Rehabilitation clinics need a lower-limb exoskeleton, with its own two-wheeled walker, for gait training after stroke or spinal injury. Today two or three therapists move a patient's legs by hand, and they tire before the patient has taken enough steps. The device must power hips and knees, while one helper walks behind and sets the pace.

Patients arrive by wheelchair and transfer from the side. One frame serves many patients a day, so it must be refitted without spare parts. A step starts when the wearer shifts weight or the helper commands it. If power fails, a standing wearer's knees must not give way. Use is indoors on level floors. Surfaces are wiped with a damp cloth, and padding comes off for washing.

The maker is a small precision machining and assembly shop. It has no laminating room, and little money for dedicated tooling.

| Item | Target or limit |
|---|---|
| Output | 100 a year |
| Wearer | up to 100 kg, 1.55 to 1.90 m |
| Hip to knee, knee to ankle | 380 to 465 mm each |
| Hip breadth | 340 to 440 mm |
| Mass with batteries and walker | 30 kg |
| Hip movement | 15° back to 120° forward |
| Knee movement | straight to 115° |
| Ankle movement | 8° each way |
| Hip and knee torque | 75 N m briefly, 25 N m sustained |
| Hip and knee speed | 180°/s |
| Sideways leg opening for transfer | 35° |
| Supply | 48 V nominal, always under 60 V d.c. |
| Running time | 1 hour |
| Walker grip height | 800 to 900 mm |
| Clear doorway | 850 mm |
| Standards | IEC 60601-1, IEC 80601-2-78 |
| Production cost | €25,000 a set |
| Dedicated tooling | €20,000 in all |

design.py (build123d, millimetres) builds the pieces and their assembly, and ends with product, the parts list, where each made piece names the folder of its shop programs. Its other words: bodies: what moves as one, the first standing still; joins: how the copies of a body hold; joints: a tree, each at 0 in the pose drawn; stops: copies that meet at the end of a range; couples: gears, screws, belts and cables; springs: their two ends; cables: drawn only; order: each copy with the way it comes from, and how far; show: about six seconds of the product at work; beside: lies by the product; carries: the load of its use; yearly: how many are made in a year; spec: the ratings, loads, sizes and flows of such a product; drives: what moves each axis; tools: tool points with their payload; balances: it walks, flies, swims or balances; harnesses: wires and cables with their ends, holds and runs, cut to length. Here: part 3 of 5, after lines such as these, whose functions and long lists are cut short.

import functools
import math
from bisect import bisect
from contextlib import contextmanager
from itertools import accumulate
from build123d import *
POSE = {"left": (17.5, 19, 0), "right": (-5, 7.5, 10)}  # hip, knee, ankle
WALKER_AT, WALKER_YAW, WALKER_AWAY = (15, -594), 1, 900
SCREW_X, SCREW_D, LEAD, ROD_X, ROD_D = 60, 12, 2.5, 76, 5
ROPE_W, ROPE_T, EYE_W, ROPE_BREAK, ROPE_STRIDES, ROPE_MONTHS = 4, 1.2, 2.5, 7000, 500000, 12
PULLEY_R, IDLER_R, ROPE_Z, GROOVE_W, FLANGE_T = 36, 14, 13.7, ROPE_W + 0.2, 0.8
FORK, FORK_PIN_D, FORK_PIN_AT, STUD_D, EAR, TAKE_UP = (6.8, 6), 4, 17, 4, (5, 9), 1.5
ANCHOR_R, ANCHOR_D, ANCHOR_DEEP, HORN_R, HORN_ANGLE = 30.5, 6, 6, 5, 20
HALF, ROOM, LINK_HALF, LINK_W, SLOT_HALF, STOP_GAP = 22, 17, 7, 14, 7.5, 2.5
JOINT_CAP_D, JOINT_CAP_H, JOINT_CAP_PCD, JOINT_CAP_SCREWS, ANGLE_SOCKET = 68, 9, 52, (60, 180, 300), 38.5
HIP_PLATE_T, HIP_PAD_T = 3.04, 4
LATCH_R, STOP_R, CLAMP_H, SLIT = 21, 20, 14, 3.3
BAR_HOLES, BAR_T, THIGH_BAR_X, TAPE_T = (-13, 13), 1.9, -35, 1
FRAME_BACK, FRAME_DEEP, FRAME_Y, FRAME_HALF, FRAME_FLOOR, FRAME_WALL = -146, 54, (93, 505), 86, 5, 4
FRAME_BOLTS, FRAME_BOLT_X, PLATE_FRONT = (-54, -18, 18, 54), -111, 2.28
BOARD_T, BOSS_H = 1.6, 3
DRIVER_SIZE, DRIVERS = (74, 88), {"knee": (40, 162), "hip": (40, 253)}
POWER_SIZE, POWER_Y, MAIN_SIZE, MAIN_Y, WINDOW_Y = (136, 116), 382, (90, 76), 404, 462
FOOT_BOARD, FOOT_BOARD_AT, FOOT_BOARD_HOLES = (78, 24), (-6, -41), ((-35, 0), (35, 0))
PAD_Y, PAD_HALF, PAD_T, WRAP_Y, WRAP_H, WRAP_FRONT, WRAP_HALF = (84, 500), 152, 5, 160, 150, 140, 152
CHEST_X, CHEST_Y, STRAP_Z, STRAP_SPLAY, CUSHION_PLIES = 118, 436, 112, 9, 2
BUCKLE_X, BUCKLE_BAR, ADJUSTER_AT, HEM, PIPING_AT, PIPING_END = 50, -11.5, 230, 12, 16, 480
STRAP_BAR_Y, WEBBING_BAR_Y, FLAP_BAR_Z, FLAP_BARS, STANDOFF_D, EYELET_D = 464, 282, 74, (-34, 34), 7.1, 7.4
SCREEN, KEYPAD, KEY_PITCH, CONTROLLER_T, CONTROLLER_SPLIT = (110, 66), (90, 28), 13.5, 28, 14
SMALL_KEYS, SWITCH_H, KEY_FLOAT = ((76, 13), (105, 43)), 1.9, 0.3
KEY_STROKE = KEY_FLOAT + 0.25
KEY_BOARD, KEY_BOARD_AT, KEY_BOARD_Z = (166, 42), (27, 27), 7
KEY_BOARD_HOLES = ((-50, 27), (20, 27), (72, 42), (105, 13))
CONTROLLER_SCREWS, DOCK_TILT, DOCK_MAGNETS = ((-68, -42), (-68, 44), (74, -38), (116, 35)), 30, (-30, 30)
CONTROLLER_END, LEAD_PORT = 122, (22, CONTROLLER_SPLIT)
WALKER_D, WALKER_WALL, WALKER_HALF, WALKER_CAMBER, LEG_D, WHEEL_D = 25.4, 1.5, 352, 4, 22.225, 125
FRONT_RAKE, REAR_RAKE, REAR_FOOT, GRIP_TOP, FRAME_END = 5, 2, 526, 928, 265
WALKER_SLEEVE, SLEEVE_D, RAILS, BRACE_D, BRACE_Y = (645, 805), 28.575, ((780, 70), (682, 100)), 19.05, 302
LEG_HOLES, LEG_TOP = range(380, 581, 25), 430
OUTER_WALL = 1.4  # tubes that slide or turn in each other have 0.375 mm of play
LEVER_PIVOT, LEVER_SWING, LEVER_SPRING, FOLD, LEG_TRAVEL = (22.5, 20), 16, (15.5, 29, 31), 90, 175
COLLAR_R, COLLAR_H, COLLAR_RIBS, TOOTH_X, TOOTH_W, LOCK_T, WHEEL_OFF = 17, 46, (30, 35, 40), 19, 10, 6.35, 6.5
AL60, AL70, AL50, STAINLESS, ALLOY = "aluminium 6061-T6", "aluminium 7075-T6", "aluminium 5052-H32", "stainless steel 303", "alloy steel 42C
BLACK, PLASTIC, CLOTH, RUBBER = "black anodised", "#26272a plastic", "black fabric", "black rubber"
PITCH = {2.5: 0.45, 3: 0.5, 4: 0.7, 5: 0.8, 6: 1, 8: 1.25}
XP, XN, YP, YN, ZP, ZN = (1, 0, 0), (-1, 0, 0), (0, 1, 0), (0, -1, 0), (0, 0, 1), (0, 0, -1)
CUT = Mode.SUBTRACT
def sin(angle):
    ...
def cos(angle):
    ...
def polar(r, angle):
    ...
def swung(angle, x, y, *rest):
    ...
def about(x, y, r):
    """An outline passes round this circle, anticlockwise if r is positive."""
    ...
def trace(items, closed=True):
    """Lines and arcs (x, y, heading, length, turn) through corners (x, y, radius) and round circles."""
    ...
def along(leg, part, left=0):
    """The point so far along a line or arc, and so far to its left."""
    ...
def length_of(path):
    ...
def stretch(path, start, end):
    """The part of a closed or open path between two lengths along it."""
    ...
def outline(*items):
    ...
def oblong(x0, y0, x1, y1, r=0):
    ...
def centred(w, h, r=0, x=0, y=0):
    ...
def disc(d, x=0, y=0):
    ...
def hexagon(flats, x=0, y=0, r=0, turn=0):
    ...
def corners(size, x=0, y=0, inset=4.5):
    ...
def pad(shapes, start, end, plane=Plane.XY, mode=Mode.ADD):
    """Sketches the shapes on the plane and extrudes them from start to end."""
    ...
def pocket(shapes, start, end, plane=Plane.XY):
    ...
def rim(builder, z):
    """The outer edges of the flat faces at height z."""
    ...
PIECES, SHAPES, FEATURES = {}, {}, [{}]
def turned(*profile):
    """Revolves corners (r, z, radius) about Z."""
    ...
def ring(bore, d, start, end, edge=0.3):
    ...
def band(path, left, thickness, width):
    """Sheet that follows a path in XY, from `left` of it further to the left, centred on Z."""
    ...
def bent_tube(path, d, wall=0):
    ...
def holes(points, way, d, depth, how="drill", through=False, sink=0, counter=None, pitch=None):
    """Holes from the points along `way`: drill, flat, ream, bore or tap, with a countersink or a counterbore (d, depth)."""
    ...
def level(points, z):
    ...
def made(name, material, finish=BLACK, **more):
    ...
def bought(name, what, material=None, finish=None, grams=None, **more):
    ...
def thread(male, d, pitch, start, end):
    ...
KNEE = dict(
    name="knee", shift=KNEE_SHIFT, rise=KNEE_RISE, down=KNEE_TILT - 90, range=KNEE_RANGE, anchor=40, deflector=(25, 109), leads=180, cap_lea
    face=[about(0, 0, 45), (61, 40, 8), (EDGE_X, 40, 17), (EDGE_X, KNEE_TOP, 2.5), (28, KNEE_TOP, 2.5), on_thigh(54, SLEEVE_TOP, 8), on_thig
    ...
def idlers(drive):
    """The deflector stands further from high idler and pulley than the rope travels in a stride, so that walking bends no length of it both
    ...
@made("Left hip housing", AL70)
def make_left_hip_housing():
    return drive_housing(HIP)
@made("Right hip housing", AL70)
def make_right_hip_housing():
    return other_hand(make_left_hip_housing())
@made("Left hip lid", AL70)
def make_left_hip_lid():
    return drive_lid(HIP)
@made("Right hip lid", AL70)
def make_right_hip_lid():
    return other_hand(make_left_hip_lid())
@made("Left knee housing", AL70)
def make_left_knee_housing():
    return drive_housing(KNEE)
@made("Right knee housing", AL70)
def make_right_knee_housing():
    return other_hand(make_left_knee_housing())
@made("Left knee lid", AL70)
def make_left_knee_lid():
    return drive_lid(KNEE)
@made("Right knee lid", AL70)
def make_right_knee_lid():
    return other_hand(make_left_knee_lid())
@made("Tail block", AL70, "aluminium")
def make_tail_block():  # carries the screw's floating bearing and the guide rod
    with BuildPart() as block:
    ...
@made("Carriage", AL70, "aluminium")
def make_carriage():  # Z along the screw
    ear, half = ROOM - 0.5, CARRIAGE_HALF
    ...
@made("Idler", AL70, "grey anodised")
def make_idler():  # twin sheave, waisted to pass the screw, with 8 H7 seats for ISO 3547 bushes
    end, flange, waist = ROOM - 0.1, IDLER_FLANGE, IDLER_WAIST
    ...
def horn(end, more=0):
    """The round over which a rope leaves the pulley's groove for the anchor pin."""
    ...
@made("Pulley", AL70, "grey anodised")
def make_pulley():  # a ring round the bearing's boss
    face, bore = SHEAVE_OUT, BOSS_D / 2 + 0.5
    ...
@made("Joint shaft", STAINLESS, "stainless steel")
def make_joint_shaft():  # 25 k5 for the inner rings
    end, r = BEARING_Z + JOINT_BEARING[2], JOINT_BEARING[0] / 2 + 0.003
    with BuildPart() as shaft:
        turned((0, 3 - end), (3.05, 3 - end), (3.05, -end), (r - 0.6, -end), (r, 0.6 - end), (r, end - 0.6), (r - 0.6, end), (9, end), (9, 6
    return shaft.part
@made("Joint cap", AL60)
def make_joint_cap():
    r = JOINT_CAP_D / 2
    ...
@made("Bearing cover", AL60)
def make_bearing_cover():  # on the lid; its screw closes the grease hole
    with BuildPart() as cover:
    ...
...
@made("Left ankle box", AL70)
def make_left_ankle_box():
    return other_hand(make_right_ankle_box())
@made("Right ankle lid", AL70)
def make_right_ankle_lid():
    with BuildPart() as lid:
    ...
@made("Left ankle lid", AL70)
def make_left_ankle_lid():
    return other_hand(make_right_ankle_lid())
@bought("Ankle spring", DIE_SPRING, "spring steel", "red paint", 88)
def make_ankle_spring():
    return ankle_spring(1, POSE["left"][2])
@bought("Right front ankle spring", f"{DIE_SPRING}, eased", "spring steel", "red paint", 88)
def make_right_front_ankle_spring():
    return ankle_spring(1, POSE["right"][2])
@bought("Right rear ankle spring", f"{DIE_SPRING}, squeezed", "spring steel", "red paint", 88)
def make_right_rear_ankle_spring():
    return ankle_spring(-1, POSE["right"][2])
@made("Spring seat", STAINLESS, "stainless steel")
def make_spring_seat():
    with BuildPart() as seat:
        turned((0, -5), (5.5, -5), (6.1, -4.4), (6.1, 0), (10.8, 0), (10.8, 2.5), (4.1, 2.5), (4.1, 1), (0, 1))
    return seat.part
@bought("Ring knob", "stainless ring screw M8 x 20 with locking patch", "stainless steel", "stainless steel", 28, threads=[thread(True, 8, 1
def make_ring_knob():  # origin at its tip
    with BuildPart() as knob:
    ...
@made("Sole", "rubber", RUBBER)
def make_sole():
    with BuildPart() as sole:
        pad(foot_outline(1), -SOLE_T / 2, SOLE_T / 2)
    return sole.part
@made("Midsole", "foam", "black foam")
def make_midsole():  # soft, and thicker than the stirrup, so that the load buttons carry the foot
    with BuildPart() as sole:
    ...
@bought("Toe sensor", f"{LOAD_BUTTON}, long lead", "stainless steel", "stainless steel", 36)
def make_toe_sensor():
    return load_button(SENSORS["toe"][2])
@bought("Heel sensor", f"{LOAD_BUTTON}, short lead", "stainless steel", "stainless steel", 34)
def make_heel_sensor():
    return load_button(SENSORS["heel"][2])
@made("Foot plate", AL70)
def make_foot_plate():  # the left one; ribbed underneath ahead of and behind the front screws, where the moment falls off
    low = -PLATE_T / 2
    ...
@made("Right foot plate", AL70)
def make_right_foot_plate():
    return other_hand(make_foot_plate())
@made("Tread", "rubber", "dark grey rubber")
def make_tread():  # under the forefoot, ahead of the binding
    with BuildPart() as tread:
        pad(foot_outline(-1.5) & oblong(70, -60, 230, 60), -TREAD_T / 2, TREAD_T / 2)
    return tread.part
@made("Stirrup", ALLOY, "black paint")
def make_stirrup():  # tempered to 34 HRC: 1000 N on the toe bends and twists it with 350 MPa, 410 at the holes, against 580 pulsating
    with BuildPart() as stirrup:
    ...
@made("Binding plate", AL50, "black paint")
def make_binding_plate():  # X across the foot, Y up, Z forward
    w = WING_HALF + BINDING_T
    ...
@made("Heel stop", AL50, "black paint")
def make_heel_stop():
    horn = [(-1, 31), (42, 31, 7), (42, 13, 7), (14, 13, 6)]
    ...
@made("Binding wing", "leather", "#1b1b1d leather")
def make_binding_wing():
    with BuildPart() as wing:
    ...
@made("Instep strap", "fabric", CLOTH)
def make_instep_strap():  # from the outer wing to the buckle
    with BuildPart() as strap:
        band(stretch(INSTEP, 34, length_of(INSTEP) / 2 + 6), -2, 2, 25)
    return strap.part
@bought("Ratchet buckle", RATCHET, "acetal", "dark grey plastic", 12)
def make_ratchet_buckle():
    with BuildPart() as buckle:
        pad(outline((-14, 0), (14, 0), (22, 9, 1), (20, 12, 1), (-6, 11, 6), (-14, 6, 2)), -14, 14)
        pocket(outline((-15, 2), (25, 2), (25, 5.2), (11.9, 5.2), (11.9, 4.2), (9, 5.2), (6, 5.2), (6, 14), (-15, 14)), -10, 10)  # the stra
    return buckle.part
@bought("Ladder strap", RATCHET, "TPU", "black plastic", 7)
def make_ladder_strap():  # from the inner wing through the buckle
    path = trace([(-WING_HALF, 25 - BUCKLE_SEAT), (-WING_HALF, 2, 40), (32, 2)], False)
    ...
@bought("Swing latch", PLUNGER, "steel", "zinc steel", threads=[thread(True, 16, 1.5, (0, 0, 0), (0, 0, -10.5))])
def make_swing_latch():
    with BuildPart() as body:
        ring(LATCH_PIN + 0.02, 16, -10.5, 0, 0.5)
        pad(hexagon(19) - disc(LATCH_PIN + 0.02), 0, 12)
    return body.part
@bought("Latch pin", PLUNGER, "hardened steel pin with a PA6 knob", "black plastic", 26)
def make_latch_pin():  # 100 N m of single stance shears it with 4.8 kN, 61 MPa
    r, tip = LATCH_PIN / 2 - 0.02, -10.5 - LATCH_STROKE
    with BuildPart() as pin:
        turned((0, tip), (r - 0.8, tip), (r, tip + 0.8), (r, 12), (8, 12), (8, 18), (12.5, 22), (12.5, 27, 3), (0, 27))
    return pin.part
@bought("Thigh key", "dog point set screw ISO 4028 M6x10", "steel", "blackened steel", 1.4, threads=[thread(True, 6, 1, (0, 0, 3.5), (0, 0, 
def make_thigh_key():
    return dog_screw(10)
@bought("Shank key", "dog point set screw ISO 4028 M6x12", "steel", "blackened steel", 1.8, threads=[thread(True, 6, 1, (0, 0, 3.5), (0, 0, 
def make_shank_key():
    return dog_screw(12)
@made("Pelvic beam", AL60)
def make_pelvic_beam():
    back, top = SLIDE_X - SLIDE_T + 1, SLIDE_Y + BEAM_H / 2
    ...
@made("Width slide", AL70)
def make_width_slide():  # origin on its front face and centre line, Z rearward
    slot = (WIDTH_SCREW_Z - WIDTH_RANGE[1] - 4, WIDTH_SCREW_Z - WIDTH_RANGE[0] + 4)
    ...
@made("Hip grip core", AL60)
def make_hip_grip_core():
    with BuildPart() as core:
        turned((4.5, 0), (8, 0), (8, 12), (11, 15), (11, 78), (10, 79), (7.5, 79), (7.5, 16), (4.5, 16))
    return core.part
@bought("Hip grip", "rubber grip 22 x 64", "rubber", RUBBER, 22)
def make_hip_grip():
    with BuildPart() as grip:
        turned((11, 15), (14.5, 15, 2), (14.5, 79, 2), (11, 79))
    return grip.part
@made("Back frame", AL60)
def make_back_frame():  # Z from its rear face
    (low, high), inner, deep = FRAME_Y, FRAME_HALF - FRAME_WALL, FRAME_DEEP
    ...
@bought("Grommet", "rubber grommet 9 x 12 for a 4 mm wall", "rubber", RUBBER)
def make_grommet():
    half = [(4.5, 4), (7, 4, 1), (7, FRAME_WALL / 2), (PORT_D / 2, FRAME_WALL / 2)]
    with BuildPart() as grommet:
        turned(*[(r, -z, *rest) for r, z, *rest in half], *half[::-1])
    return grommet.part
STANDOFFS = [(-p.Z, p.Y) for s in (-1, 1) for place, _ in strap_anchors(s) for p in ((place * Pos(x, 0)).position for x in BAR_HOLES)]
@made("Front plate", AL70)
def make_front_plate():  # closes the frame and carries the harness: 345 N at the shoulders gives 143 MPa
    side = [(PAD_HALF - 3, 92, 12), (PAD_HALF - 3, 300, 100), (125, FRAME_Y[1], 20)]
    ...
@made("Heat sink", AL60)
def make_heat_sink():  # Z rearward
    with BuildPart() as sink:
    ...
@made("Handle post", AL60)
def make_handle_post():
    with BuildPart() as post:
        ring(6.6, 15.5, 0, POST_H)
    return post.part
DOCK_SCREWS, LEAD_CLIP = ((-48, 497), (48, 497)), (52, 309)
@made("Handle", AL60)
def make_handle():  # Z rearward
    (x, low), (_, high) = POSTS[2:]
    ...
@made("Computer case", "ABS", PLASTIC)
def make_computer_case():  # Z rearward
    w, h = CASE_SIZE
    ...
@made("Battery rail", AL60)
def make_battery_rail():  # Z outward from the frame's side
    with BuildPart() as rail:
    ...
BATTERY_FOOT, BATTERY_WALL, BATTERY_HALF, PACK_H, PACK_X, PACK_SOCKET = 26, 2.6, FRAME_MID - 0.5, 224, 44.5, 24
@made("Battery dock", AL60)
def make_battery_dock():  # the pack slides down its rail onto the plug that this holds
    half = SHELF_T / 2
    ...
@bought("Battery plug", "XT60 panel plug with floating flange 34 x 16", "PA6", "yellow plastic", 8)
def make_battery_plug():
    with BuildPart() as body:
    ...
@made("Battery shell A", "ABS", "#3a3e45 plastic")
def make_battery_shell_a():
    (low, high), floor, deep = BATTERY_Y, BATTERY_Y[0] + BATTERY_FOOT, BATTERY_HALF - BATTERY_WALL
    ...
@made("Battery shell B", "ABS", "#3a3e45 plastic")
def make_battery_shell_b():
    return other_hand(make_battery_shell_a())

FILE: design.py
@bought("Cell pack", "lithium-ion pack 7S3P 18650, 25.2 V 7.5 Ah 30 A, with protection, thermistor, 30 A fuse and XT60 socket", "lithium cells", "blue plastic", 1000)
def make_cell_pack():
    with BuildPart() as pack:
        for cap in ((0, 16), (PACK_H - 6, PACK_H)):
            pad(centred(68.6, 47.6, 4, PACK_X - 0.3), *cap)
        pad([disc(18.4, 5.6 * (-1) ** k, 24 + 9.44 * k) for k in range(21)], PACK_X - 32.5, PACK_X + 32.5, Plane.YZ)
        pad(centred(20, 13, 2, PACK_X), -PACK_SOCKET, 0)
        pocket(centred(15.7, 8.4, 1.5, PACK_X), -PACK_SOCKET, 8 - PACK_SOCKET)
    return pack.part


@made("Pack cushion", "foam", "grey foam")
def make_pack_cushion():
    with BuildPart() as cushion:
        pad(centred(58, 38, 3, PACK_X, 17), -10, 10)
    return cushion.part


@made("Battery latch", "stainless steel 304", "black paint")
def make_battery_latch():
    with BuildPart() as latch:
        pad(outline(about(0, 0, 8), about(22, 0, 6)) - disc(5.5), 0, 1.9)
    return latch.part


@bought("Thumb screw", "knurled thumb screw DIN 653 M5x10", "steel", "blackened steel", 9, threads=[thread(True, 5, 0.8, (0, 0, 0), (0, 0, -10))])
def make_thumb_screw():
    with BuildPart() as screw:
        turned((0, -10), (2, -10), (2.5, -9.5), (2.5, 0), (10, 0, 0.5), (10, 4, 0.5), (0, 4))
    return screw.part


def pad_outline(less=0):
    side = [(PAD_HALF - less, PAD_Y[0] + less, 30 - less), (PAD_HALF - less, 300, 100), (130 - less, PAD_Y[1] - less, 26 - less)]
    return outline(*side, *[(-x, *rest) for x, *rest in side[::-1]])


@made("Back pad", "fabric", CLOTH)
def make_back_pad():  # spacer knit
    with BuildPart() as cushion:
        pad(pad_outline(), 0, PAD_T)
        pocket([disc(EYELET_D, *p) for p in STANDOFFS], 0, PAD_T)
    return cushion.part


@made("Seat flap", "fabric", CLOTH)
def make_seat_flap():  # hangs from the pad's lower edge, over the pelvic beam
    with BuildPart() as flap:
        pad(outline((-140, -3, 36), (140, -3, 36), (140, PAD_Y[0] + 7.5, 12), (-140, PAD_Y[0] + 7.5, 12)), 0, PAD_T)
    return flap.part


def hip_pad_outline(less=0):
    return outline(about(0, 0, 38 - less), about(46, 0, 34 - less))


@made("Hip plate", AL70)
def make_hip_plate():  # lies on the joint cap, and roofs the encoder's plug
    with BuildPart() as plate:
        pad(hip_pad_outline(2), 0, HIP_PLATE_T)
        holes([(*polar(JOINT_CAP_PCD / 2, a), HIP_PLATE_T) for a in JOINT_CAP_SCREWS], ZN, 3.4, HIP_PLATE_T, through=True, sink=7.7)
    return plate.part


@made("Hip pad", "fabric", CLOTH)
def make_hip_pad():  # spacer knit; the pads stand 318 to 458 apart
    with BuildPart() as cushion:
        pad(hip_pad_outline(), 0, HIP_PAD_T)
    return cushion.part


@made("Hip cushion", "fabric", CLOTH)
def make_hip_cushion():  # stands inside the pad's hem
    with BuildPart() as cushion:
        pad(hip_pad_outline(5), 0, HIP_PAD_T)
    return cushion.part


@made("Back cushion", "fabric", CLOTH)
def make_back_cushion():
    with BuildPart() as cushion:
        pad(centred(68, 220, 22), 0, PAD_T)
    return cushion.part


@made("Lumbar cushion", "fabric", CLOTH)
def make_lumbar_cushion():
    with BuildPart() as cushion:
        pad(centred(116, 140, 24), 0, PAD_T)
    return cushion.part


PAD_FRONT = FRAME_BACK + FRAME_DEEP + PLATE_FRONT + PAD_T
WAIST = trace([(PAD_FRONT, -60), (PAD_FRONT, -WRAP_HALF, 62), (WRAP_FRONT, -WRAP_HALF, 108), (WRAP_FRONT, WRAP_HALF, 108), (PAD_FRONT, WRAP_HALF, 62), (PAD_FRONT, 60)], False)
SHOULDER_PATH = trace([(PAD_FRONT, WEBBING_BAR_Y + 22), (PAD_FRONT, 244, 12), (55, 256, 70), (CHEST_X, 380, 120), (CHEST_X, 476, 60), (40, 552, 95), (PAD_FRONT, 532, 48), (PAD_FRONT, STRAP_BAR_Y - 14)], False)


def eyelets(points):
    """Holes by which a strap's end hangs on the front plate's standoffs."""
    pocket([disc(EYELET_D, *p) for p in points], PAD_FRONT - 1, PAD_FRONT + PAD_T + 1, Plane.YZ)


@made("Abdominal flap", "fabric", CLOTH)
def make_abdominal_flap():
    with BuildPart() as flap:
        band(stretch(WAIST, 0, length_of(WAIST) / 2 - 3), 0, PAD_T, WRAP_H)
        eyelets((-FLAP_BAR_Z, z + hole) for z in FLAP_BARS for hole in BAR_HOLES)
    return flap.part


@bought("Flap binding", "sew-on binding tape 12 wide", "fabric", CLOTH, 1.5)
def make_flap_binding():
    with BuildPart() as tape:
        band(stretch(WAIST, 70, length_of(WAIST) / 2 - 101), -TAPE_T, TAPE_T, HEM)
    return tape.part


@made("Abdominal panel", "fabric", CLOTH)
def make_abdominal_panel():
    mid = length_of(WAIST) / 2
    with BuildPart() as panel:
        band(stretch(WAIST, mid - 100, mid + 100), -3, 3, WRAP_H + 6)
    return panel.part


@bought("Belt hook tape", "sew-on hook tape 50 x 195", "fabric", CLOTH, 5)
def make_belt_hook_tape():
    mid = length_of(WAIST) / 2
    return hook_tape(stretch(WAIST, mid - 95, mid + 95), -3 - TAPE_T)


@made("Waist belt", "fabric", CLOTH)
def make_waist_belt():  # one half, loop-faced: it is drawn tight by its ring and laid on the panel's hook tape
    mid = length_of(WAIST) / 2
    with BuildPart() as belt:
        band(stretch(WAIST, mid - 250, mid - 1), -5 - TAPE_T, 2, 50)
    return belt.part


@made("Belt tab", "fabric", CLOTH)
def make_belt_tab():
    with BuildPart() as tab:
        pad(centred(34, 56, 4), 0, 3 + TAPE_T)
    return tab.part


@bought("Pull ring", "acetal D-ring for 25 mm strap", "acetal", "black plastic", 3)
def make_pull_ring():
    with BuildPart() as pull:
        pad(outline((-12, -18, 4), (14, -18, 17), (14, 18, 17), (-12, 18, 4)) - outline((-7, -13, 1), (9, -13, 12), (9, 13, 12), (-7, 13, 1)), 0, 5)
        fillet(pull.edges().group_by(Axis.Z)[-1], 0.9)
    return pull.part


@made("Shoulder strap", "fabric", CLOTH)
def make_shoulder_strap():
    with BuildPart() as strap:
        band(stretch(SHOULDER_PATH, ADJUSTER_AT + 12, length_of(SHOULDER_PATH)), 0, PAD_T, 50)
        eyelets((STRAP_BAR_Y, z) for z in BAR_HOLES)
    return strap.part


@bought("Strap piping", "sew-on piping 4 mm", "fabric", CLOTH, 2)
def make_strap_piping():
    seam = stretch(SHOULDER_PATH, ADJUSTER_AT + 36, PIPING_END)
    with BuildPart() as piping:
        bent_tube([(*along(leg, 0, -1.8), leg[2], leg[3] + 1.8 * math.radians(leg[4]), leg[4]) for leg in seam], 4)
    return piping.part


@made("Shoulder facing", "fabric", CLOTH)
def make_shoulder_facing():  # webbing sewn over the crest of the strap, from where the piping ends
    with BuildPart() as facing:
        band(stretch(SHOULDER_PATH, PIPING_END + 0.5, PIPING_END + 122), -2, 2, 38)
    return facing.part


WEBBING = stretch(SHOULDER_PATH, 0, ADJUSTER_AT)
ADJUSTER = stretch(SHOULDER_PATH, ADJUSTER_AT, ADJUSTER_AT + 1)[0][:3]


@made("Shoulder webbing", "fabric", CLOTH)
def make_shoulder_webbing():  # turns back round the ladder lock's bar; its tail tightens it
    turn = (*ADJUSTER, 2 * math.pi, -180)
    with BuildPart() as webbing:
        band([*WEBBING, turn, (*along(turn, 1), ADJUSTER[2] - 180, 45, 0)], 0, 2, 25)
        eyelets((WEBBING_BAR_Y + y, 0) for y in BAR_HOLES)
    return webbing.part


@bought("Ladder lock", "sew-on ladder lock for 25 mm webbing", "acetal", "black plastic", 4)
def make_ladder_lock():
    with BuildPart() as lock:
        pad(outline((-14, -8.5, 2), (8, -8.5, 2), (12, -2.5), (30, -2.5), (30, 0), (10, 0), (8, 2), (-14, 2, 2)), -16, 16)
        pocket(outline((-15, -5.8), (-7, -5.8), (-7, -9), (5, -9), (5, 3), (-15, 3)), -12.7, 12.7)
        pad(disc(4, 0, -2), -13, 13)
    return lock.part


@made("Chest strap", "fabric", CLOTH)
def make_chest_strap():  # the long half: it turns back round the plug's bar, and its tail tightens it
    with BuildPart() as strap:
        band(trace([(-STRAP_Z - 8, 0), about(BUCKLE_X + BUCKLE_BAR, 4, 4), (4, 8)], False), 0, 2, 20)
    return strap.part


@made("Chest strap end", "fabric", CLOTH)
def make_chest_strap_end():  # the short half, sewn to the socket's tongue
    with BuildPart() as strap:
        pad(oblong(BUCKLE_X + 22, -10, STRAP_Z + 8, 10, 2), 0, 2)
    return strap.part


@made("Strap tail", "fabric", CLOTH)
def make_strap_tail():
    with BuildPart() as tail:
        pad(oblong(-10, -112, 10, 10, 2), 0, 2)
    return tail.part


BUCKLE = "side-release buckle for 20 mm webbing, single adjust, sew-on socket"


@bought("Chest buckle", BUCKLE, "acetal", "black plastic", 4)
def make_chest_buckle():
    with BuildPart() as buckle:
        pad(oblong(0, -0.5, 21.5, 10, 1.5), -13, 13)
        pad(oblong(20, 2, 36, 4), -11, 11)
        pocket(oblong(-1, 2, 19, 7.5), -11, 11)
        pocket([centred(10, 12, 1, 12, z) for z in (-14, 14)], -11, 1, Plane.XZ)  # windows for the prongs
    return buckle.part


@bought("Buckle plug", BUCKLE, "acetal", "black plastic", 3)
def make_buckle_plug():
    prong = [(-1, 8.4), (16.5, 8.4), (16.5, 10), (12, 13, 2), (7.1, 13), (7.1, 10.8), (-1, 10.8)]
    with BuildPart() as buckle:
        pad([oblong(-6.5, -0.5, -0.1, 10, 1.5), oblong(-21, 7.8, -16.5, 10, 1)], -13, 13)
        for side in (-1, 1):
            pad(oblong(-21, -0.5, -3, 10, 2), side * 10.3, side * 13)
        pad(disc(4, BUCKLE_BAR, 4), -11, 11)
        pad([outline(*[(x, side * z, *r) for x, z, *r in prong]) for side in (-1, 1)] + [oblong(-1, -2, 15, 2)], -7.3, -2.2, Plane.XZ)
    return buckle.part


def push_switch(*head):
    with BuildPart() as switch:
        turned((0, -26), (7, -26), (7, -14), (8, -14), (8, 0), (10, 0), *head)
    return switch.part


SWITCH_THREAD = [thread(True, 16, 1, (0, 0, 0), (0, 0, -14))]


@bought("Stop button", "emergency stop 16 mm, mushroom head 30, turn to release, 2 NC, 60 V 2 A", "plastic", "red plastic", 22, threads=SWITCH_THREAD)
def make_stop_button():
    return push_switch((10, 10), (15, 12), (15, 20, 4), (0, 22))


@bought("Power switch", "latching push switch 16 mm, 1 NO, 60 V 2 A", "plastic", "black plastic", 12, threads=SWITCH_THREAD)
def make_power_switch():
    return push_switch((10, 1.5), (9, 2.5), (6.5, 2.5), (6.5, 6, 1.5), (0, 6))


# ======== Boards
def bare_board(size, fixing, at=(0, 0), d=3.2):
    with BuildPart() as board:
        pad(centred(*size, 2, *at), 0, BOARD_T)
        pocket([disc(d, *p) for p in fixing], 0, BOARD_T)
    return board.part


@made("Driver board", "FR4", "green")
def make_driver_board():
    return bare_board(DRIVER_SIZE, corners(DRIVER_SIZE))


@made("Power board", "FR4", "green")
def make_power_board():
    return bare_board(POWER_SIZE, corners(POWER_SIZE))


@made("Main board", "FR4", "green")
def make_main_board():
    return bare_board(MAIN_SIZE, corners(MAIN_SIZE))


@made("Foot board", "FR4", "green")
def make_foot_board():
    return bare_board(FOOT_BOARD, FOOT_BOARD_HOLES)


@made("Key board", "FR4", "green")
def make_key_board():
    return bare_board(KEY_BOARD, KEY_BOARD_HOLES, KEY_BOARD_AT)


@bought("Thermal pad", "thermal gap pad 54 x 22 x 3, 3 W/mK", "silicone", "grey silicone", 9)
def make_thermal_pad():
    with BuildPart() as gap:
        pad(centred(54, 22), 0, BOSS_H)
    return gap.part

# ======== Controller
def controller_outline(less=0):
    return outline((-76 + less, -50 + less, 12 - less), (81 - less, -50 + less, 14 - less), (97 - less, -2, 12 + less), (CONTROLLER_END - less, 8 + less, 10 - less),
                   (CONTROLLER_END - less, 58 - less, 10 - less), (70, 60 - less, 20 - less), (58, 52 - less, 14 + less), (-76 + less, 52 - less, 12 - less))


def arrow_outline(more=0):
    return outline((8 - more, -6.5 - more, 1 + more), (19.5 + more, -6.5 - more, 6.4 + more), (19.5 + more, 6.5 + more, 6.4 + more), (8 - more, 6.5 + more, 1 + more))


def lead_port():
    """The shells close on the boot's groove, and squeeze it onto the lead."""
    pocket(disc(7.7, *LEAD_PORT), CONTROLLER_END - 3, CONTROLLER_END, Plane.YZ)


@bought("Lead boot", "ribbed strain relief 12 x 30 for a 4.8 mm lead, bonded to its jacket", "rubber", RUBBER, 3)
def make_lead_boot():
    ribs = [p for k in range(5) for p in ((6 - k / 2, 4 + 4 * k), (3.2, 4 + 4 * k), (3.2, 5.5 + 4 * k), (5.5 - k / 2, 5.5 + 4 * k))]
    with BuildPart() as boot:
        turned((2.4, -4.4), (5.5, -4.4), (5.5, -2.4), (4, -2.4), (4, 0), (6, 0), *ribs, (3.5, 25.6), (2.4, 25.6))
    return boot.part


@made("Controller back", "ABS", PLASTIC)
def make_controller_back():
    with BuildPart() as shell:
        pad(controller_outline(), 0, CONTROLLER_SPLIT)
        chamfer(rim(shell, 0), 2)
        pocket(controller_outline(2.4), 3.6, CONTROLLER_SPLIT)
        pad([disc(10.5, *p) for p in CONTROLLER_SCREWS], 2, CONTROLLER_SPLIT)
        pad([disc(6.5, *p) for p in KEY_BOARD_HOLES], 2, KEY_BOARD_Z)
        lead_port()
        holes(level(CONTROLLER_SCREWS, 0), ZP, 3.2, CONTROLLER_SPLIT, through=True, counter=(6.4, 9))
        holes(level(KEY_BOARD_HOLES, KEY_BOARD_Z), ZN, 2.3, 5.8, "flat")
        holes([(x, 0, 0) for x in DOCK_MAGNETS], ZP, 15.2, 2, "flat")
    return shell.part


@made("Controller front", "ABS", PLASTIC)
def make_controller_front():
    face, under = CONTROLLER_T, CONTROLLER_T - 2.4
    with BuildPart() as shell:
        pad(controller_outline(), CONTROLLER_SPLIT, face)
        chamfer(rim(shell, face), 2)
        pocket(controller_outline(2.4), CONTROLLER_SPLIT, under)
        pad([disc(8, *p) for p in CONTROLLER_SCREWS], CONTROLLER_SPLIT, under)
        lead_port()
        pocket([centred(*SCREEN, 1), hexagon(12.6, *KEYPAD, 2.3, 30), *[disc(10.6, *p) for p in SMALL_KEYS]], under, face)
        pocket([Pos(*KEYPAD) * Rot(0, 0, a) * arrow_outline(0.3) for a in range(0, 360, 90)], under, face)
        with BuildSketch(Plane.XY.offset(face)):  # the screen's bezel
            add(centred(SCREEN[0] + 3.6, SCREEN[1] + 3.6, 2.8))
        extrude(amount=-2, taper=45, mode=CUT)
        pod = lambda less: outline((64 + less, 70), (64 + less, less - 3, 16 - less), (130, less - 3), (130, 70))
        pocket(pod(0) - pod(1.2), face - 0.6, face)  # seam round the keypad
        holes(level(CONTROLLER_SCREWS, CONTROLLER_SPLIT), ZP, 2.3, 10, "flat")
    return shell.part


def key_cap(shape, flange, x=0):
    """A key that stands on its tact switch and is caught under the shell."""
    under, deck = CONTROLLER_T - 2.4, KEY_BOARD_Z + BOARD_T
    with BuildPart() as key:
        pad(shape, under, CONTROLLER_T + 2)
        fillet(rim(key, CONTROLLER_T + 2), 0.8)
        pad(flange, under - 1.2, under)
        pad(disc(9.4, x), deck + KEY_STROKE + 0.15, under - 1.2)  # its rim stops on the board after the switch's stroke
        pocket(disc(7, x), deck, deck + SWITCH_H + KEY_FLOAT)
    return key.part


@made("Grey arrow key", "resin", "grey paint")
def make_grey_arrow_key():
    return key_cap(arrow_outline(), oblong(8.2, -7.2, 20.5, 7.2, 1), KEY_PITCH)


@made("Orange arrow key", "resin", "orange paint", folder="grey_arrow_key")
def make_orange_arrow_key():
    return key_cap(arrow_outline(), oblong(8.2, -7.2, 20.5, 7.2, 1), KEY_PITCH)


@made("Confirm key", "resin", "green paint")
def make_confirm_key():
    return key_cap(hexagon(12, r=2, turn=30), centred(14.6, 14.6, 1))


@made("Back key", "resin", "grey paint")
def make_back_key():
    return key_cap(disc(10), disc(11.6))


@made("Step key", "resin", "yellow paint", folder="back_key")
def make_step_key():
    return key_cap(disc(10), disc(11.6))


@bought("Display", "5 inch colour touch display module, 5 V, serial", "glass", "#a9c8f0 plastic", 90)
def make_display():
    with BuildPart() as display:
        pad(centred(SCREEN[0] + 11, SCREEN[1] + 10, 1), -5, 0)
        pad(centred(12, 6, 0, -20, -30), -9, -5)
    return display.part


DOCK = Plane((0, 503, 18), x_dir=XP, z_dir=(0, sin(DOCK_TILT), cos(DOCK_TILT)))


@made("Controller dock", "ABS", PLASTIC)
def make_controller_dock():  # Z rearward from the handle
    face = [(*tuple(DOCK.from_local_coords((0, y)))[1:], 2) for y in (20, -20)]
    with BuildPart() as dock:
        pad(outline((488, 0), (512, 0), *face), -56, 56, Plane.YZ)
        holes(level(DOCK_SCREWS, 30), ZN, 4.5, 30, through=True, counter=(8, 22))
        holes([DOCK.from_local_coords((x, 0)) for x in DOCK_MAGNETS], -DOCK.z_dir, 15.2, 2, "flat")
    return dock.part


COIL_TURNS = 28


@bought("Coiled lead", "coiled lead 4 x 0.25, 1.2 m stretched", "PUR", "black rubber", 70)
def make_coiled_lead():
    end = 5 * COIL_TURNS
    coils = [p for k in range(COIL_TURNS) for p in ((8, 5 * k), (10, 5 * k + 1.5), (10, 5 * k + 3.5))]
    with BuildPart() as lead:
        turned((0, -12), (2.5, -12), (2.5, 0), *coils, (8, end), (2.5, end), (2.5, end + 26), (0, end + 26))
    return lead.part


# ======== Walker
def front_leg(y):
    return y * sin(FRONT_RAKE) / cos(FRONT_RAKE), y


def rear_leg(y):
    return REAR_FOOT - y * sin(REAR_RAKE) / cos(REAR_RAKE), y


SIDE_FRAME = trace([front_leg(FRAME_END), (*front_leg(GRIP_TOP), 52), (390, GRIP_TOP, 52), (284, 714, 52), (*rear_leg(684), 52), rear_leg(FRAME_END - 14)], False)
TUBE, POWDER = "aluminium 6063-T6", "black paint"


@made("Side frame", TUBE, POWDER)
def make_side_frame():
    back = Vector(*polar(1, -FRONT_RAKE))
    with BuildPart() as frame:
        bent_tube(SIDE_FRAME, WALKER_D, OUTER_WALL)
        holes([Vector(front_leg(y)) - back * WALKER_D / 2 for y in LEG_HOLES], back, 6.2, WALKER_D, through=True)
        holes([(*rear_leg(y), WALKER_D / 2) for y in LEG_HOLES], ZN, 6.2, WALKER_D, through=True)
        pins = [front_leg(y) for y in (WALKER_SLEEVE[0] - 8.7, WALKER_SLEEVE[1] + 19.6)]
        holes(level(pins, WALKER_D / 2), ZN, 4, WALKER_D, through=True)
    return frame.part


def walker_leg(start, axle):
    with BuildPart() as leg:
        ring(LEG_D - 2 * WALKER_WALL, LEG_D, start, LEG_TOP, 0.4)
        holes([(LEG_D / 2, 0, LEG_HOLES[0])], XN, 6.2, LEG_D, through=True)
        if axle:
            holes([(0, LEG_D / 2, axle)], YN, 8.1, LEG_D, through=True)
    return leg.part


AXLE_Y, AXLE_END, LEG_END = 63.5, WHEEL_OFF + 28.4, 45


@made("Front leg", TUBE, POWDER)
def make_front_leg():
    return walker_leg(LEG_END, AXLE_Y)


@made("Rear leg", TUBE, POWDER)
def make_rear_leg():
    return walker_leg(10, 0)


@made("Walker sleeve", TUBE, POWDER)
def make_walker_sleeve():
    with BuildPart() as sleeve:
        pad(disc(SLEEVE_D) - disc(SLEEVE_D - 2 * OUTER_WALL), *WALKER_SLEEVE)
    return sleeve.part


@made("Lock plate", AL60, POWDER)
def make_lock_plate():  # under the collar's flange; 52 N m presses the lever's tooth into its notch with 85 MPa
    with BuildPart() as plate:
        pad(disc(48) - disc(SLEEVE_D + 0.2), -LOCK_T, 0)
        pocket(oblong(TOOTH_X, -TOOTH_W / 2 - 0.1, 30, TOOTH_W / 2 + 0.1), -LOCK_T, 0)
    return plate.part


def walker_side(side):
    """The frame of the left (-1) or right (1) side in the walker's own: X to the left, Y rearward, Z up."""
    return Location(Plane((-side * WALKER_HALF, 0, 0), x_dir=YP, z_dir=(cos(WALKER_CAMBER), 0, -side * sin(WALKER_CAMBER))))


def on_leg(side, y, front=True):
    """Z up the leg, its length y at height y; X rearward."""
    up = Vector(*polar(1, 90 - FRONT_RAKE if front else 90 + REAR_RAKE))
    return walker_side(side) * Location(Plane(Vector((front_leg if front else rear_leg)(y)) - up * y, x_dir=(up.Y, -up.X, 0), z_dir=up))


def rail_end(y):
    return (walker_side(-1) * Pos(*front_leg(y))).position


def front_rail(y, reach):
    half = rail_end(y).X
    with BuildPart() as rail:
        bent_tube(trace([(-half, -2), (-half, -reach, 50), (half, -reach, 50), (half, -2)], False), LEG_D, 2)
        for side in (-1, 1):  # coped to the sleeves
            up = Plane(on_leg(side, y)).z_dir
            holes([Vector(-side * half, 0, 0) + up * 14], -up, 28.575, 28, "flat", through=True)
    return rail.part


@made("Upper rail", TUBE, POWDER)
def make_upper_rail():
    return front_rail(*RAILS[0])


@made("Lower rail", TUBE, POWDER)
def make_lower_rail():
    return front_rail(*RAILS[1])


def strut_ends():
    return [Vector(0, rail_end(y).Y - reach, rail_end(y).Z) for y, reach in RAILS]


@made("Rail strut", TUBE, POWDER)
def make_rail_strut():
    high, low = strut_ends()
    length = (high - low).length
    with BuildPart() as strut:
        pad(disc(BRACE_D) - disc(BRACE_D - 2 * WALKER_WALL), 4, length - 4)
        holes([(10, 0, z) for z in (0, length)], XN, LEG_D, 20, "flat", through=True)
    return strut.part


BRACE_SPAN = math.dist(front_leg(BRACE_Y), rear_leg(BRACE_Y - 13))
BRACE_DIP = (FRONT_RAKE + REAR_RAKE) / 2


@made("Side brace", TUBE, POWDER)
def make_side_brace():
    half = BRACE_SPAN / 2
    with BuildPart() as brace:
        bent_tube(trace([(18 - half, 0), (70 - half, 0, 40), (0, 24, 40), (half - 70, 0, 40), (half - 18, 0)], False), BRACE_D, WALKER_WALL)
        holes([(x, BRACE_D / 2, 0) for x in (31 - half, half - 31)], YN, 4.2, BRACE_D, through=True)
    return brace.part


BRACE_SOCKET = Plane((0, 0, 0), x_dir=YP, z_dir=(cos(BRACE_DIP), 0, sin(BRACE_DIP)))
BRACE_SCREWS = polar(31, BRACE_DIP), (21, 16.5)  # through the brace, and across the slit


@made("Brace block", AL60)
def make_brace_block():
    with BuildPart() as block:
        pad(outline(about(0, 0, 18.5), (14.5, -14, 6.5), (44, -14, 5), (44, 14, 5), (14.5, 14, 6.5)), -24, 24)
        chamfer(rim(block, 24) + rim(block, -24), 2.5)
        pocket(oblong(0, -SLIT / 2, 50, SLIT / 2), -24, 24)
        pocket(centred(BRACE_D + 0.25, 80, BRACE_D / 2 + 0.1, 0, BRACE_D / 2 - 39.9), 4, 50, BRACE_SOCKET)
        holes([(0, 0, 24)], ZN, WALKER_D + 0.1, 48, "bore", through=True)
        holes([(x, 14, z) for x, z in BRACE_SCREWS], YN, 4.5, 28, through=True)
    return block.part


COLLAR_FLANGE, COLLAR_EARS, COLLAR_PIN = 28, 26, 20


@made("Lock collar", AL60)
def make_lock_collar():  # its ears hold the lever's tooth on both flanks
    r, bore = COLLAR_R, WALKER_D / 2 + 0.1
    ribs = [p for z in COLLAR_RIBS for p in ((r, z - 1), (r - 1, z - 1, 1), (r - 1, z + 1, 1), (r, z + 1))]
    with BuildPart() as collar:
        turned((bore, 0), (COLLAR_FLANGE, 0), (COLLAR_FLANGE, COLLAR_EARS), (r, COLLAR_EARS), *ribs, (r, COLLAR_H), (bore, COLLAR_H))
        pocket(disc(70) - outline(about(0, 0, r + 0.5), (17, -11, 6.5), (30, -11), (30, 11), (17, 11, 6.5)), 4, COLLAR_EARS)
        pocket(oblong(15.5, -TOOTH_W / 2 - 0.05, 40, TOOTH_W / 2 + 0.05, 3.3), 0, COLLAR_EARS + 0.5)
        holes([(LEVER_PIVOT[0], 11, LEVER_PIVOT[1])], YN, 3, 22, through=True)
        holes([(r, 0, LEVER_SPRING[2])], XN, 6, r - LEVER_SPRING[0], "flat")
        holes([(0, r + 0.5, COLLAR_PIN)], YN, 4.1, 2 * r + 1, through=True)
    return collar.part


@made("Sleeve ring", AL60)
def make_sleeve_ring():
    with BuildPart() as collar:
        ring(WALKER_D + 0.2, 31.5, -18, 0, 0.6)
        holes([(0, 16, -9)], YN, 4.1, 32, through=True)
    return collar.part


@made("Release lever", AL70)
def make_release_lever():  # lifting it swings its tooth out of the lock plate, until it meets the collar's top edge
    (x, z), half = LEVER_PIVOT, 13.5
    face = x + (COLLAR_R - x) * cos(LEVER_SWING) + (COLLAR_H - z) * sin(LEVER_SWING)
    with BuildPart() as lever:
        pad(outline((TOOTH_X, -LOCK_T, 1), (28, -LOCK_T, 3), (32, 12, 20), (32, 43, 10), (44, 63, 10), (72, 72, 2), (71, 79, 2), (38, 72, 16),
                    (face, 51, 12), (face, 25, 5), (TOOTH_X, 22.5, 2)), -half, half, Plane.XZ)
        for side in (-1, 1):
            pocket(oblong(0, -10, 40, 36), side * TOOTH_W / 2, side * half, Plane.XZ)
        holes([(x, TOOTH_W / 2, z)], YN, 3.2, TOOTH_W, through=True)
        holes([(face - 0.5, 0, LEVER_SPRING[2])], XP, 6.5, LEVER_SPRING[1] - face + 0.5, "flat")
    return lever.part


@made("Lever spring", "spring steel", "blackened steel")
def make_lever_spring():
    with BuildPart() as spring:
        pad(disc(5.5) - disc(4.1), 0, LEVER_SPRING[1] - LEVER_SPRING[0])
    return spring.part


@made("Axle plug", AL60)
def make_axle_plug():  # closes the leg, and lets the axle clamp through solid metal
    with BuildPart() as core:
        ring(0, 19, 0, 32, 0.8)
        holes([(0, 9.5, AXLE_Y - LEG_END)], YN, 8.2, 19, through=True)
    return core.part


def grip_sleeve(length):
    with BuildPart() as grip:
        turned((WALKER_D / 2, 0), (16.5, 0, 1), (16.5, 5), (15.5, 7), (15.5, length - 7), (16.5, length - 5), (16.5, length, 1), (WALKER_D / 2, length))
    return grip.part


@bought("Upper grip", "rubber grip sleeve 25 x 125", "rubber", RUBBER, 35)
def make_upper_grip():
    return grip_sleeve(125)


@bought("Lower grip", "rubber grip sleeve 25 x 95", "rubber", RUBBER, 27)
def make_lower_grip():
    return grip_sleeve(95)


@bought("Walker tip", "rubber ferrule for 22 mm tube", "rubber", RUBBER, 25)
def make_walker_tip():
    with BuildPart() as tip:
        turned((0, 1.1), (18, 1.1, 2), (18, 14, 5), (14.5, 24, 10), (14, 48), (10.8, 48), (10.8, 10), (0, 10))
    return tip.part


@bought("Walker wheel", "spoked walker wheel 125 x 24, plain bore 12", "PP with rubber tyre", RUBBER, 150)
def make_walker_wheel():
    half = [(6.05, 14), (13, 14), (14, 4), (46, 4), (48, 12), (WHEEL_D / 2, 12, 10)]
    with BuildPart() as wheel:
        turned(*[(r, -z, *rest) for r, z, *rest in half], *half[::-1])
        pocket([outline((*polar(14, a), 3), (*polar(44, a - 24), 4), (*polar(44, a + 24), 4)) for a in range(0, 360, 60)], -14, 14)
    return wheel.part


@made("Wheel bush", STAINLESS, "stainless steel")
def make_wheel_bush():  # its flange keeps the tyre 1.3 mm off the brace block at the lowest setting
    with BuildPart() as bush:
        turned((4.1, 0), (9, 0), (9, WHEEL_OFF), (6, WHEEL_OFF), (6, AXLE_END - 0.4), (5.6, AXLE_END), (4.1, AXLE_END))
    return bush.part


@bought("Snap button", "double snap button clip 6 mm, for 22 mm tube", "spring steel", "zinc steel", 5, flexible=True)
def make_snap_button():
    r = LEG_D / 2 - WALKER_WALL - 0.9
    with BuildPart() as clip:
        band(trace([(-r, 6), (-r, -10, 5), about(0, -40, 4), (r, -10, 5), (r, 6)], False), 0, 0.5, 8)
        for side in (-1, 1):
            pad(disc(6), side * r, side * 15, Plane.YZ)
            pocket(disc(5), side * (r - 0.5), side * 14.5, Plane.YZ)
    return clip.part


# ======== Standard parts
HEADS = {"ISO4762": {3: (5.5, 3, 2.5), 4: (7, 4, 3), 5: (8.5, 5, 4), 6: (10, 6, 5), 8: (13, 8, 6)}, "ISO7380": {3: (5.7, 1.65, 2), 4: (7.6, 2.2, 2.5), 5: (9.5, 2.75, 3), 8: (14, 4.4, 5)},
         "ISO10642": {3: (6.72, 1.86, 2), 4: (8.96, 2.48, 2.5), 6: (13.44, 3.72, 4)}, "TAPPING": {2.9: (5.5, 2.4, 2)}}
KINDS = {"Cap": "ISO4762", "Button": "ISO7380", "Countersunk": "ISO10642", "Tapping": "TAPPING"}


def make_screw(standard, d, length):
    head, high, key = HEADS[standard][d]
    r, top = head / 2, 0 if standard == "ISO10642" else high
    crown = {"ISO4762": [(d / 2, 0), (r, 0), (r, high - 0.3), (r - 0.3, high)], "ISO10642": [(d / 2, -high), (r, 0)]}
    with BuildPart() as screw:
        turned((0, -length), (0.4 * d, -length), (d / 2, 0.1 * d - length), *crown.get(standard, [(d / 2, 0), (r, 0), (r, 0.25 * high), (0.8 * r, 0.7 * high), (0.5 * r, high)]), (0, top))
        pocket(hexagon(key), top - 0.55 * high, top)
    return screw.part


def make_set_screw(d, length):
    with BuildPart() as screw:
        ring(0, d, -length, 0, 0.5)
        pocket(hexagon(d / 2), -d / 2, 0)
    return screw.part


def make_ring(bore, d, length):
    with BuildPart() as part:
        ring(bore, d, 0, length, min(0.4, length / 8))
    return part.part


def make_nut(d, flats, high):
    with BuildPart() as nut:
        pad(hexagon(flats) - disc(d), 0, high)
    return nut.part


def make_rivet(grip):
    with BuildPart() as rivet:
        turned((0, -grip - 2.4), (3.5, -grip - 2.4, 2.3), (3.5, -grip), (2, -grip), (2, 0), (3.5, 0), (3.5, 2.4, 2.3), (0, 2.4))
    return rivet.part


def clip_eye(d):
    return d / 2 + 5.5, 0, d / 2 + 1


def make_cable_clip(d):
    x, _, z = clip_eye(d)
    with BuildPart() as clip:
        pad([disc(d + 2, x, z), oblong(-4.5, 0, x, 2)], -4.5, 4.5, Plane.XZ)
        pocket(disc(d, x, z), -5, 5, Plane.XZ)
        pocket(disc(3.4), 0, 2)
    return clip.part

def stock(name, what, maker, *sizes, **more):
    """Enters a standard part at its first use, and gives its name."""
    if name not in PIECES:
        bought(name, what, **more)(functools.partial(maker, *sizes))
    return name


STEEL = dict(material="bearing steel", finish="bright steel")


def dowel(d, length):  # m6
    return stock(f"Dowel {d}x{length}", f"hardened dowel pin ISO 8734 {d}x{length}", make_ring, 0, d + 0.01, length, material="hardened steel", finish="bright steel")


def spring_pin(d, length):
    return stock(f"Spring pin {d}x{length}", f"spring pin ISO 8752 {d}x{length}", make_ring, 0.6 * d, d, length, material="spring steel", finish="blackened steel")


def bush(bore, length):
    return stock(f"Bush {bore}x{length}", f"wrapped PTFE bush {bore} x {bore + 2} x {length}", make_ring, bore + 0.05, bore + 2, length, material="steel, bronze and PTFE", finish="bronze")


def bearing(name, what, bore, inner, d, width):
    return stock(f"{name} inner", what, make_ring, bore, inner, width, **STEEL), stock(f"{name} outer", what, make_ring, inner + 0.1, d, width, **STEEL)


def spacer(length):
    return stock(f"Spacer M3x{length}", f"aluminium spacer for M3, 6 x {length}", make_ring, 3.2, 6, length, material="aluminium", finish="aluminium")


def standoff(length):
    return stock(f"Standoff M4x{length}", f"flush-head self-clinching standoff M4 x {length}, through thread", make_ring, 4, STANDOFF_D, length,
                 material="hardened stainless steel", finish="stainless steel", threads=[thread(False, 4, PITCH[4], (0, 0, 0), (0, 0, length))])


def set_screw(d, length):
    return stock(f"Set screw M{d}x{length}", f"ISO4026 M{d}x{length}", make_set_screw, d, length)


def washer():
    return stock("Washer M8", "ISO7089 M8", make_ring, 8.4, 16, 1.6)


def magnet(d, high):
    return stock(f"Magnet {d}x{high}", f"MAGNET {d}x{high}", make_ring, 0, d, high)


# ======== Assembly: each copy is placed once, with its body, its joins and its step in the order
PLACES, BODIES, JOINS, JOINTS, STOPS, COUPLES, DRIVES, ROPES, SPRINGS = {}, {"torso": []}, [], [], [], [], [], [], []
STEPS, SPOTS = [[]], {}


def point(place, *p):
    return [round(v, 3) for v in (place * Pos(*p or (0, 0, 0))).position]


def heading(place, way=ZP):
    return [round(v, 6) for v in (place * Pos(*way)).position - place.position]


class Frame:
    """A body's coordinates; with hand = -1, places and directions are mirrored about XY."""

    def __init__(self, body, place, hand=1):
        self.body, self.place, self.hand = body, place, hand

    def own(self, v):
        x, y, z = Vector(v)
        return x, y, z * self.hand

    def at(self, p=(0, 0, 0), up=ZP, x=None):
        return self.place * Location(Plane(self.own(p), x_dir=x and self.own(x), z_dir=self.own(up)))

    def point(self, *p):
        return point(self.place, *self.own(p))

    def way(self, v):
        return heading(self.place, self.own(v))

    def put(self, name, places=None, way=None, travel=40, join=None):
        """One step: copies come to their places from `way`, or else down their own Z."""
        places = places if isinstance(places, list) else [places or self.place]
        names = [name] * len(places) if isinstance(name, str) else name
        copies = []
        for piece, place in zip(names, places * len(names)):
            PLACES.setdefault(piece, []).append(place)
            copies.append(f"{piece}-{len(PLACES[piece])}")
        BODIES.setdefault(self.body, []).extend(copies)
        STEPS[-1].append({"put": copies, "from": self.way(way) if way else heading(places[0]), "travel": travel})
        JOINS.extend([copy, *join] for copy in copies if join)
        return copies[0] if len(copies) == 1 else list(copies)

    def screws(self, kind, d, length, points, up=ZP, finish="blackened steel"):
        """Cap screws are class 12.9; every screw in metal is set with medium threadlocker."""
        size = f"{'M' * (kind != 'Tapping')}{d}x{length}"
        name = stock(f"{kind} screw {size}", f"{KINDS[kind]} {size}", make_screw, KINDS[kind], d, length, finish=finish)
        return self.put(name, [self.at(p, up) for p in points], travel=length + 1)

    def clip(self, key, d, p, up, toward, stand=0):
        """A P-clip whose eye lies toward that side of its screw."""
        if stand:
            self.put(spacer(stand), self.at(p, up), travel=10)
        p = Vector(p) + Vector(up) * stand
        place = self.at(p, up, toward)
        name = stock(f"Cable clip {d}", f"nylon P-clip {d} mm", make_cable_clip, d, material="PA6", finish="black plastic")
        SPOTS[key] = {"by": self.put(name, place, travel=10), "at": point(place, *clip_eye(d)), "along": heading(place, YP)}
        self.screws("Button", 3, 6 + stand, [p + Vector(up) * 2], up)

    def strap_bar(self):
        self.put("Strap bar", travel=10)
        self.screws("Button", 4, 10, [(x, 0, BAR_T) for x in BAR_HOLES])

    def board(self, name, p, fixing, stand, turn=0):
        x, y, z = p
        self.put(spacer(stand), [self.at((x + u, y + v, z)) for u, v in fixing])
        board = self.put(name, self.at((x, y, z + stand), ZP, (*polar(1, turn), 0)))
        self.screws("Cap", 3, {3: 8, 6: 12}[stand], [(x + u, y + v, z + stand + BOARD_T) for u, v in fixing])
        return board


@contextmanager
def group(name, way, travel):
    """What is put inside is built aside, and comes as one."""
    STEPS.append([])
    yield
    steps = STEPS.pop()
    STEPS[-1] += [{"group": name, "steps": steps}, {"put": ["@" + name], "from": way, "travel": travel}]


def as_one(count=2):
    """The last steps put the parts of one bought unit."""
    for _ in range(count - 1):
        parts = STEPS[-1].pop()["put"]
        STEPS[-1][-1]["put"] = STEPS[-1][-1]["put"] + parts


def in_place(how):
    """The last step's band is wound or threaded where it lies."""
    STEPS[-1][-1] = {"put": STEPS[-1][-1]["put"], "in_place": how}


def joint(name, kind, on, moves, at, axis, span=None, **more):
    JOINTS.append({"name": name, "type": kind, "on": on.body, "moves": moves.body, "at": at, "axis": axis, **({"range": list(span)} if span else {}), **more})


def seated(side):
    """Lengths are set and the leg is swung out while the frame sits on its chair."""
    return {"walker": WALKER_AWAY, f"{side} hip": 70 - POSE[side][0], f"{side} knee": 80 - POSE[side][1]}


def end_stops(name, span, *between):
    STOPS.extend({"joint": name, "at": end, "between": list(between)} for end in span)


def put_bearing(rings, place, turning, still, way):
    inner = turning.put(rings[0], place, way)
    outer = still.put(rings[1], place)
    as_one()
    return inner, outer


ROPE = {"name": f"flat drive rope {ROPE_W} x {ROPE_T}, 14 falls of 0.6 mm braided cord, eyes {EYE_W} wide", "d": ROPE_T, "width": ROPE_W,
        "grade": "HMPE, Dyneema DM20, with a bending-fatigue coat", "break_newtons": ROPE_BREAK,
        "replace": f"all four of a drive every {ROPE_STRIDES} strides or {ROPE_MONTHS} months, whichever comes first", "finish": "grey fabric"}


def reeve(drive, case, nut, link, nut_y, anchor):
    """The four ropes of a drive: from the forks at each end of the carriage over the idlers and round the pulleys to the anchor pin."""
    low, high, deflector = idlers(drive)
    for end, wheels in ((-1, [about(*low, -IDLER_R)]), (1, [about(*high, IDLER_R), about(*deflector, -IDLER_R)])):
        x, y, r = horn(-end, ROPE_T / 2)
        leave = anchor - end * HORN_ANGLE
        path = trace([(SCREW_X, nut_y + end * (FORK_PIN_AT + FORK_PIN_D / 2)), *wheels, about(0, 0, end * PULLEY_R), swung(leave, PULLEY_R, end)], False)[:-1]
        tail = trace([swung(leave, PULLEY_R, -end), about(*swung(anchor, x, y), end * r), polar(ANCHOR_R, anchor)], False)[-1]
        marks = [(nut, path[0], 0), *[(case, leg, f) for leg in path[:-1] if leg[4] for f in (0, 0.5, 1)], (case, path[-1], 0)]
        marks += [(link, path[-1], f) for f in ((0.6, 1) if abs(path[-1][4]) > 90 else (1,))] + [(link, tail, 1 - ANCHOR_D / 2 / tail[3])]
        for z in (-ROPE_Z, ROPE_Z):
            through = [[frame.body, case.point(*along(leg, f), z), case.way((*polar(1, leg[2] + leg[4] * f), 0))] for frame, leg, f in marks]
            ROPES.append({**ROPE, "through": through})


def put_joint_cap(drive, name, case):
    """The joint encoder under its cap. At the hip the same screws hold the padded plate that keeps the wearer off cap, plug and loom."""
    cap = Frame(case.body, case.at((0, 0, -HALF), ZN, (*polar(1, drive["cap_lead"]), 0)))
    screws = [polar(JOINT_CAP_PCD / 2, a) for a in JOINT_CAP_SCREWS]
    with group(f"{name} cap", cap.way(ZP), 15):
        cover = cap.put("Joint cap")
        sensor = cap.put("Joint encoder", way=ZN, join=(cover, "glue"))
    SPOTS[name]["angle"] = {"on": sensor, "by": "JST GH 5", "at": cap.point(ANGLE_SOCKET, 0, 3.2), "out": cap.way(XP), "row": cap.way(YP)}
    if drive is KNEE:
        cap.screws("Cap", 3, 10, level(screws, JOINT_CAP_H - 3.6))
    else:
        SPOTS[name]["angle"]["after"] = f"@{name} cap"
        plate = cap.put("Hip plate", cap.at((0, 0, JOINT_CAP_H), ZP, XP), travel=15)
        cap.screws("Countersunk", 3, 16, level(screws, JOINT_CAP_H + HIP_PLATE_T - 0.5))
        with group(f"{name} pad", cap.way(ZP), 10):
            ply = cap.put("Hip pad", cap.at((0, 0, JOINT_CAP_H + HIP_PLATE_T), ZP, XP), join=(plate, "glue"))  # hook and loop
            cap.put("Hip cushion", cap.at((0, 0, JOINT_CAP_H + HIP_PLATE_T + HIP_PAD_T), ZP, XP), join=(ply, "sew"))
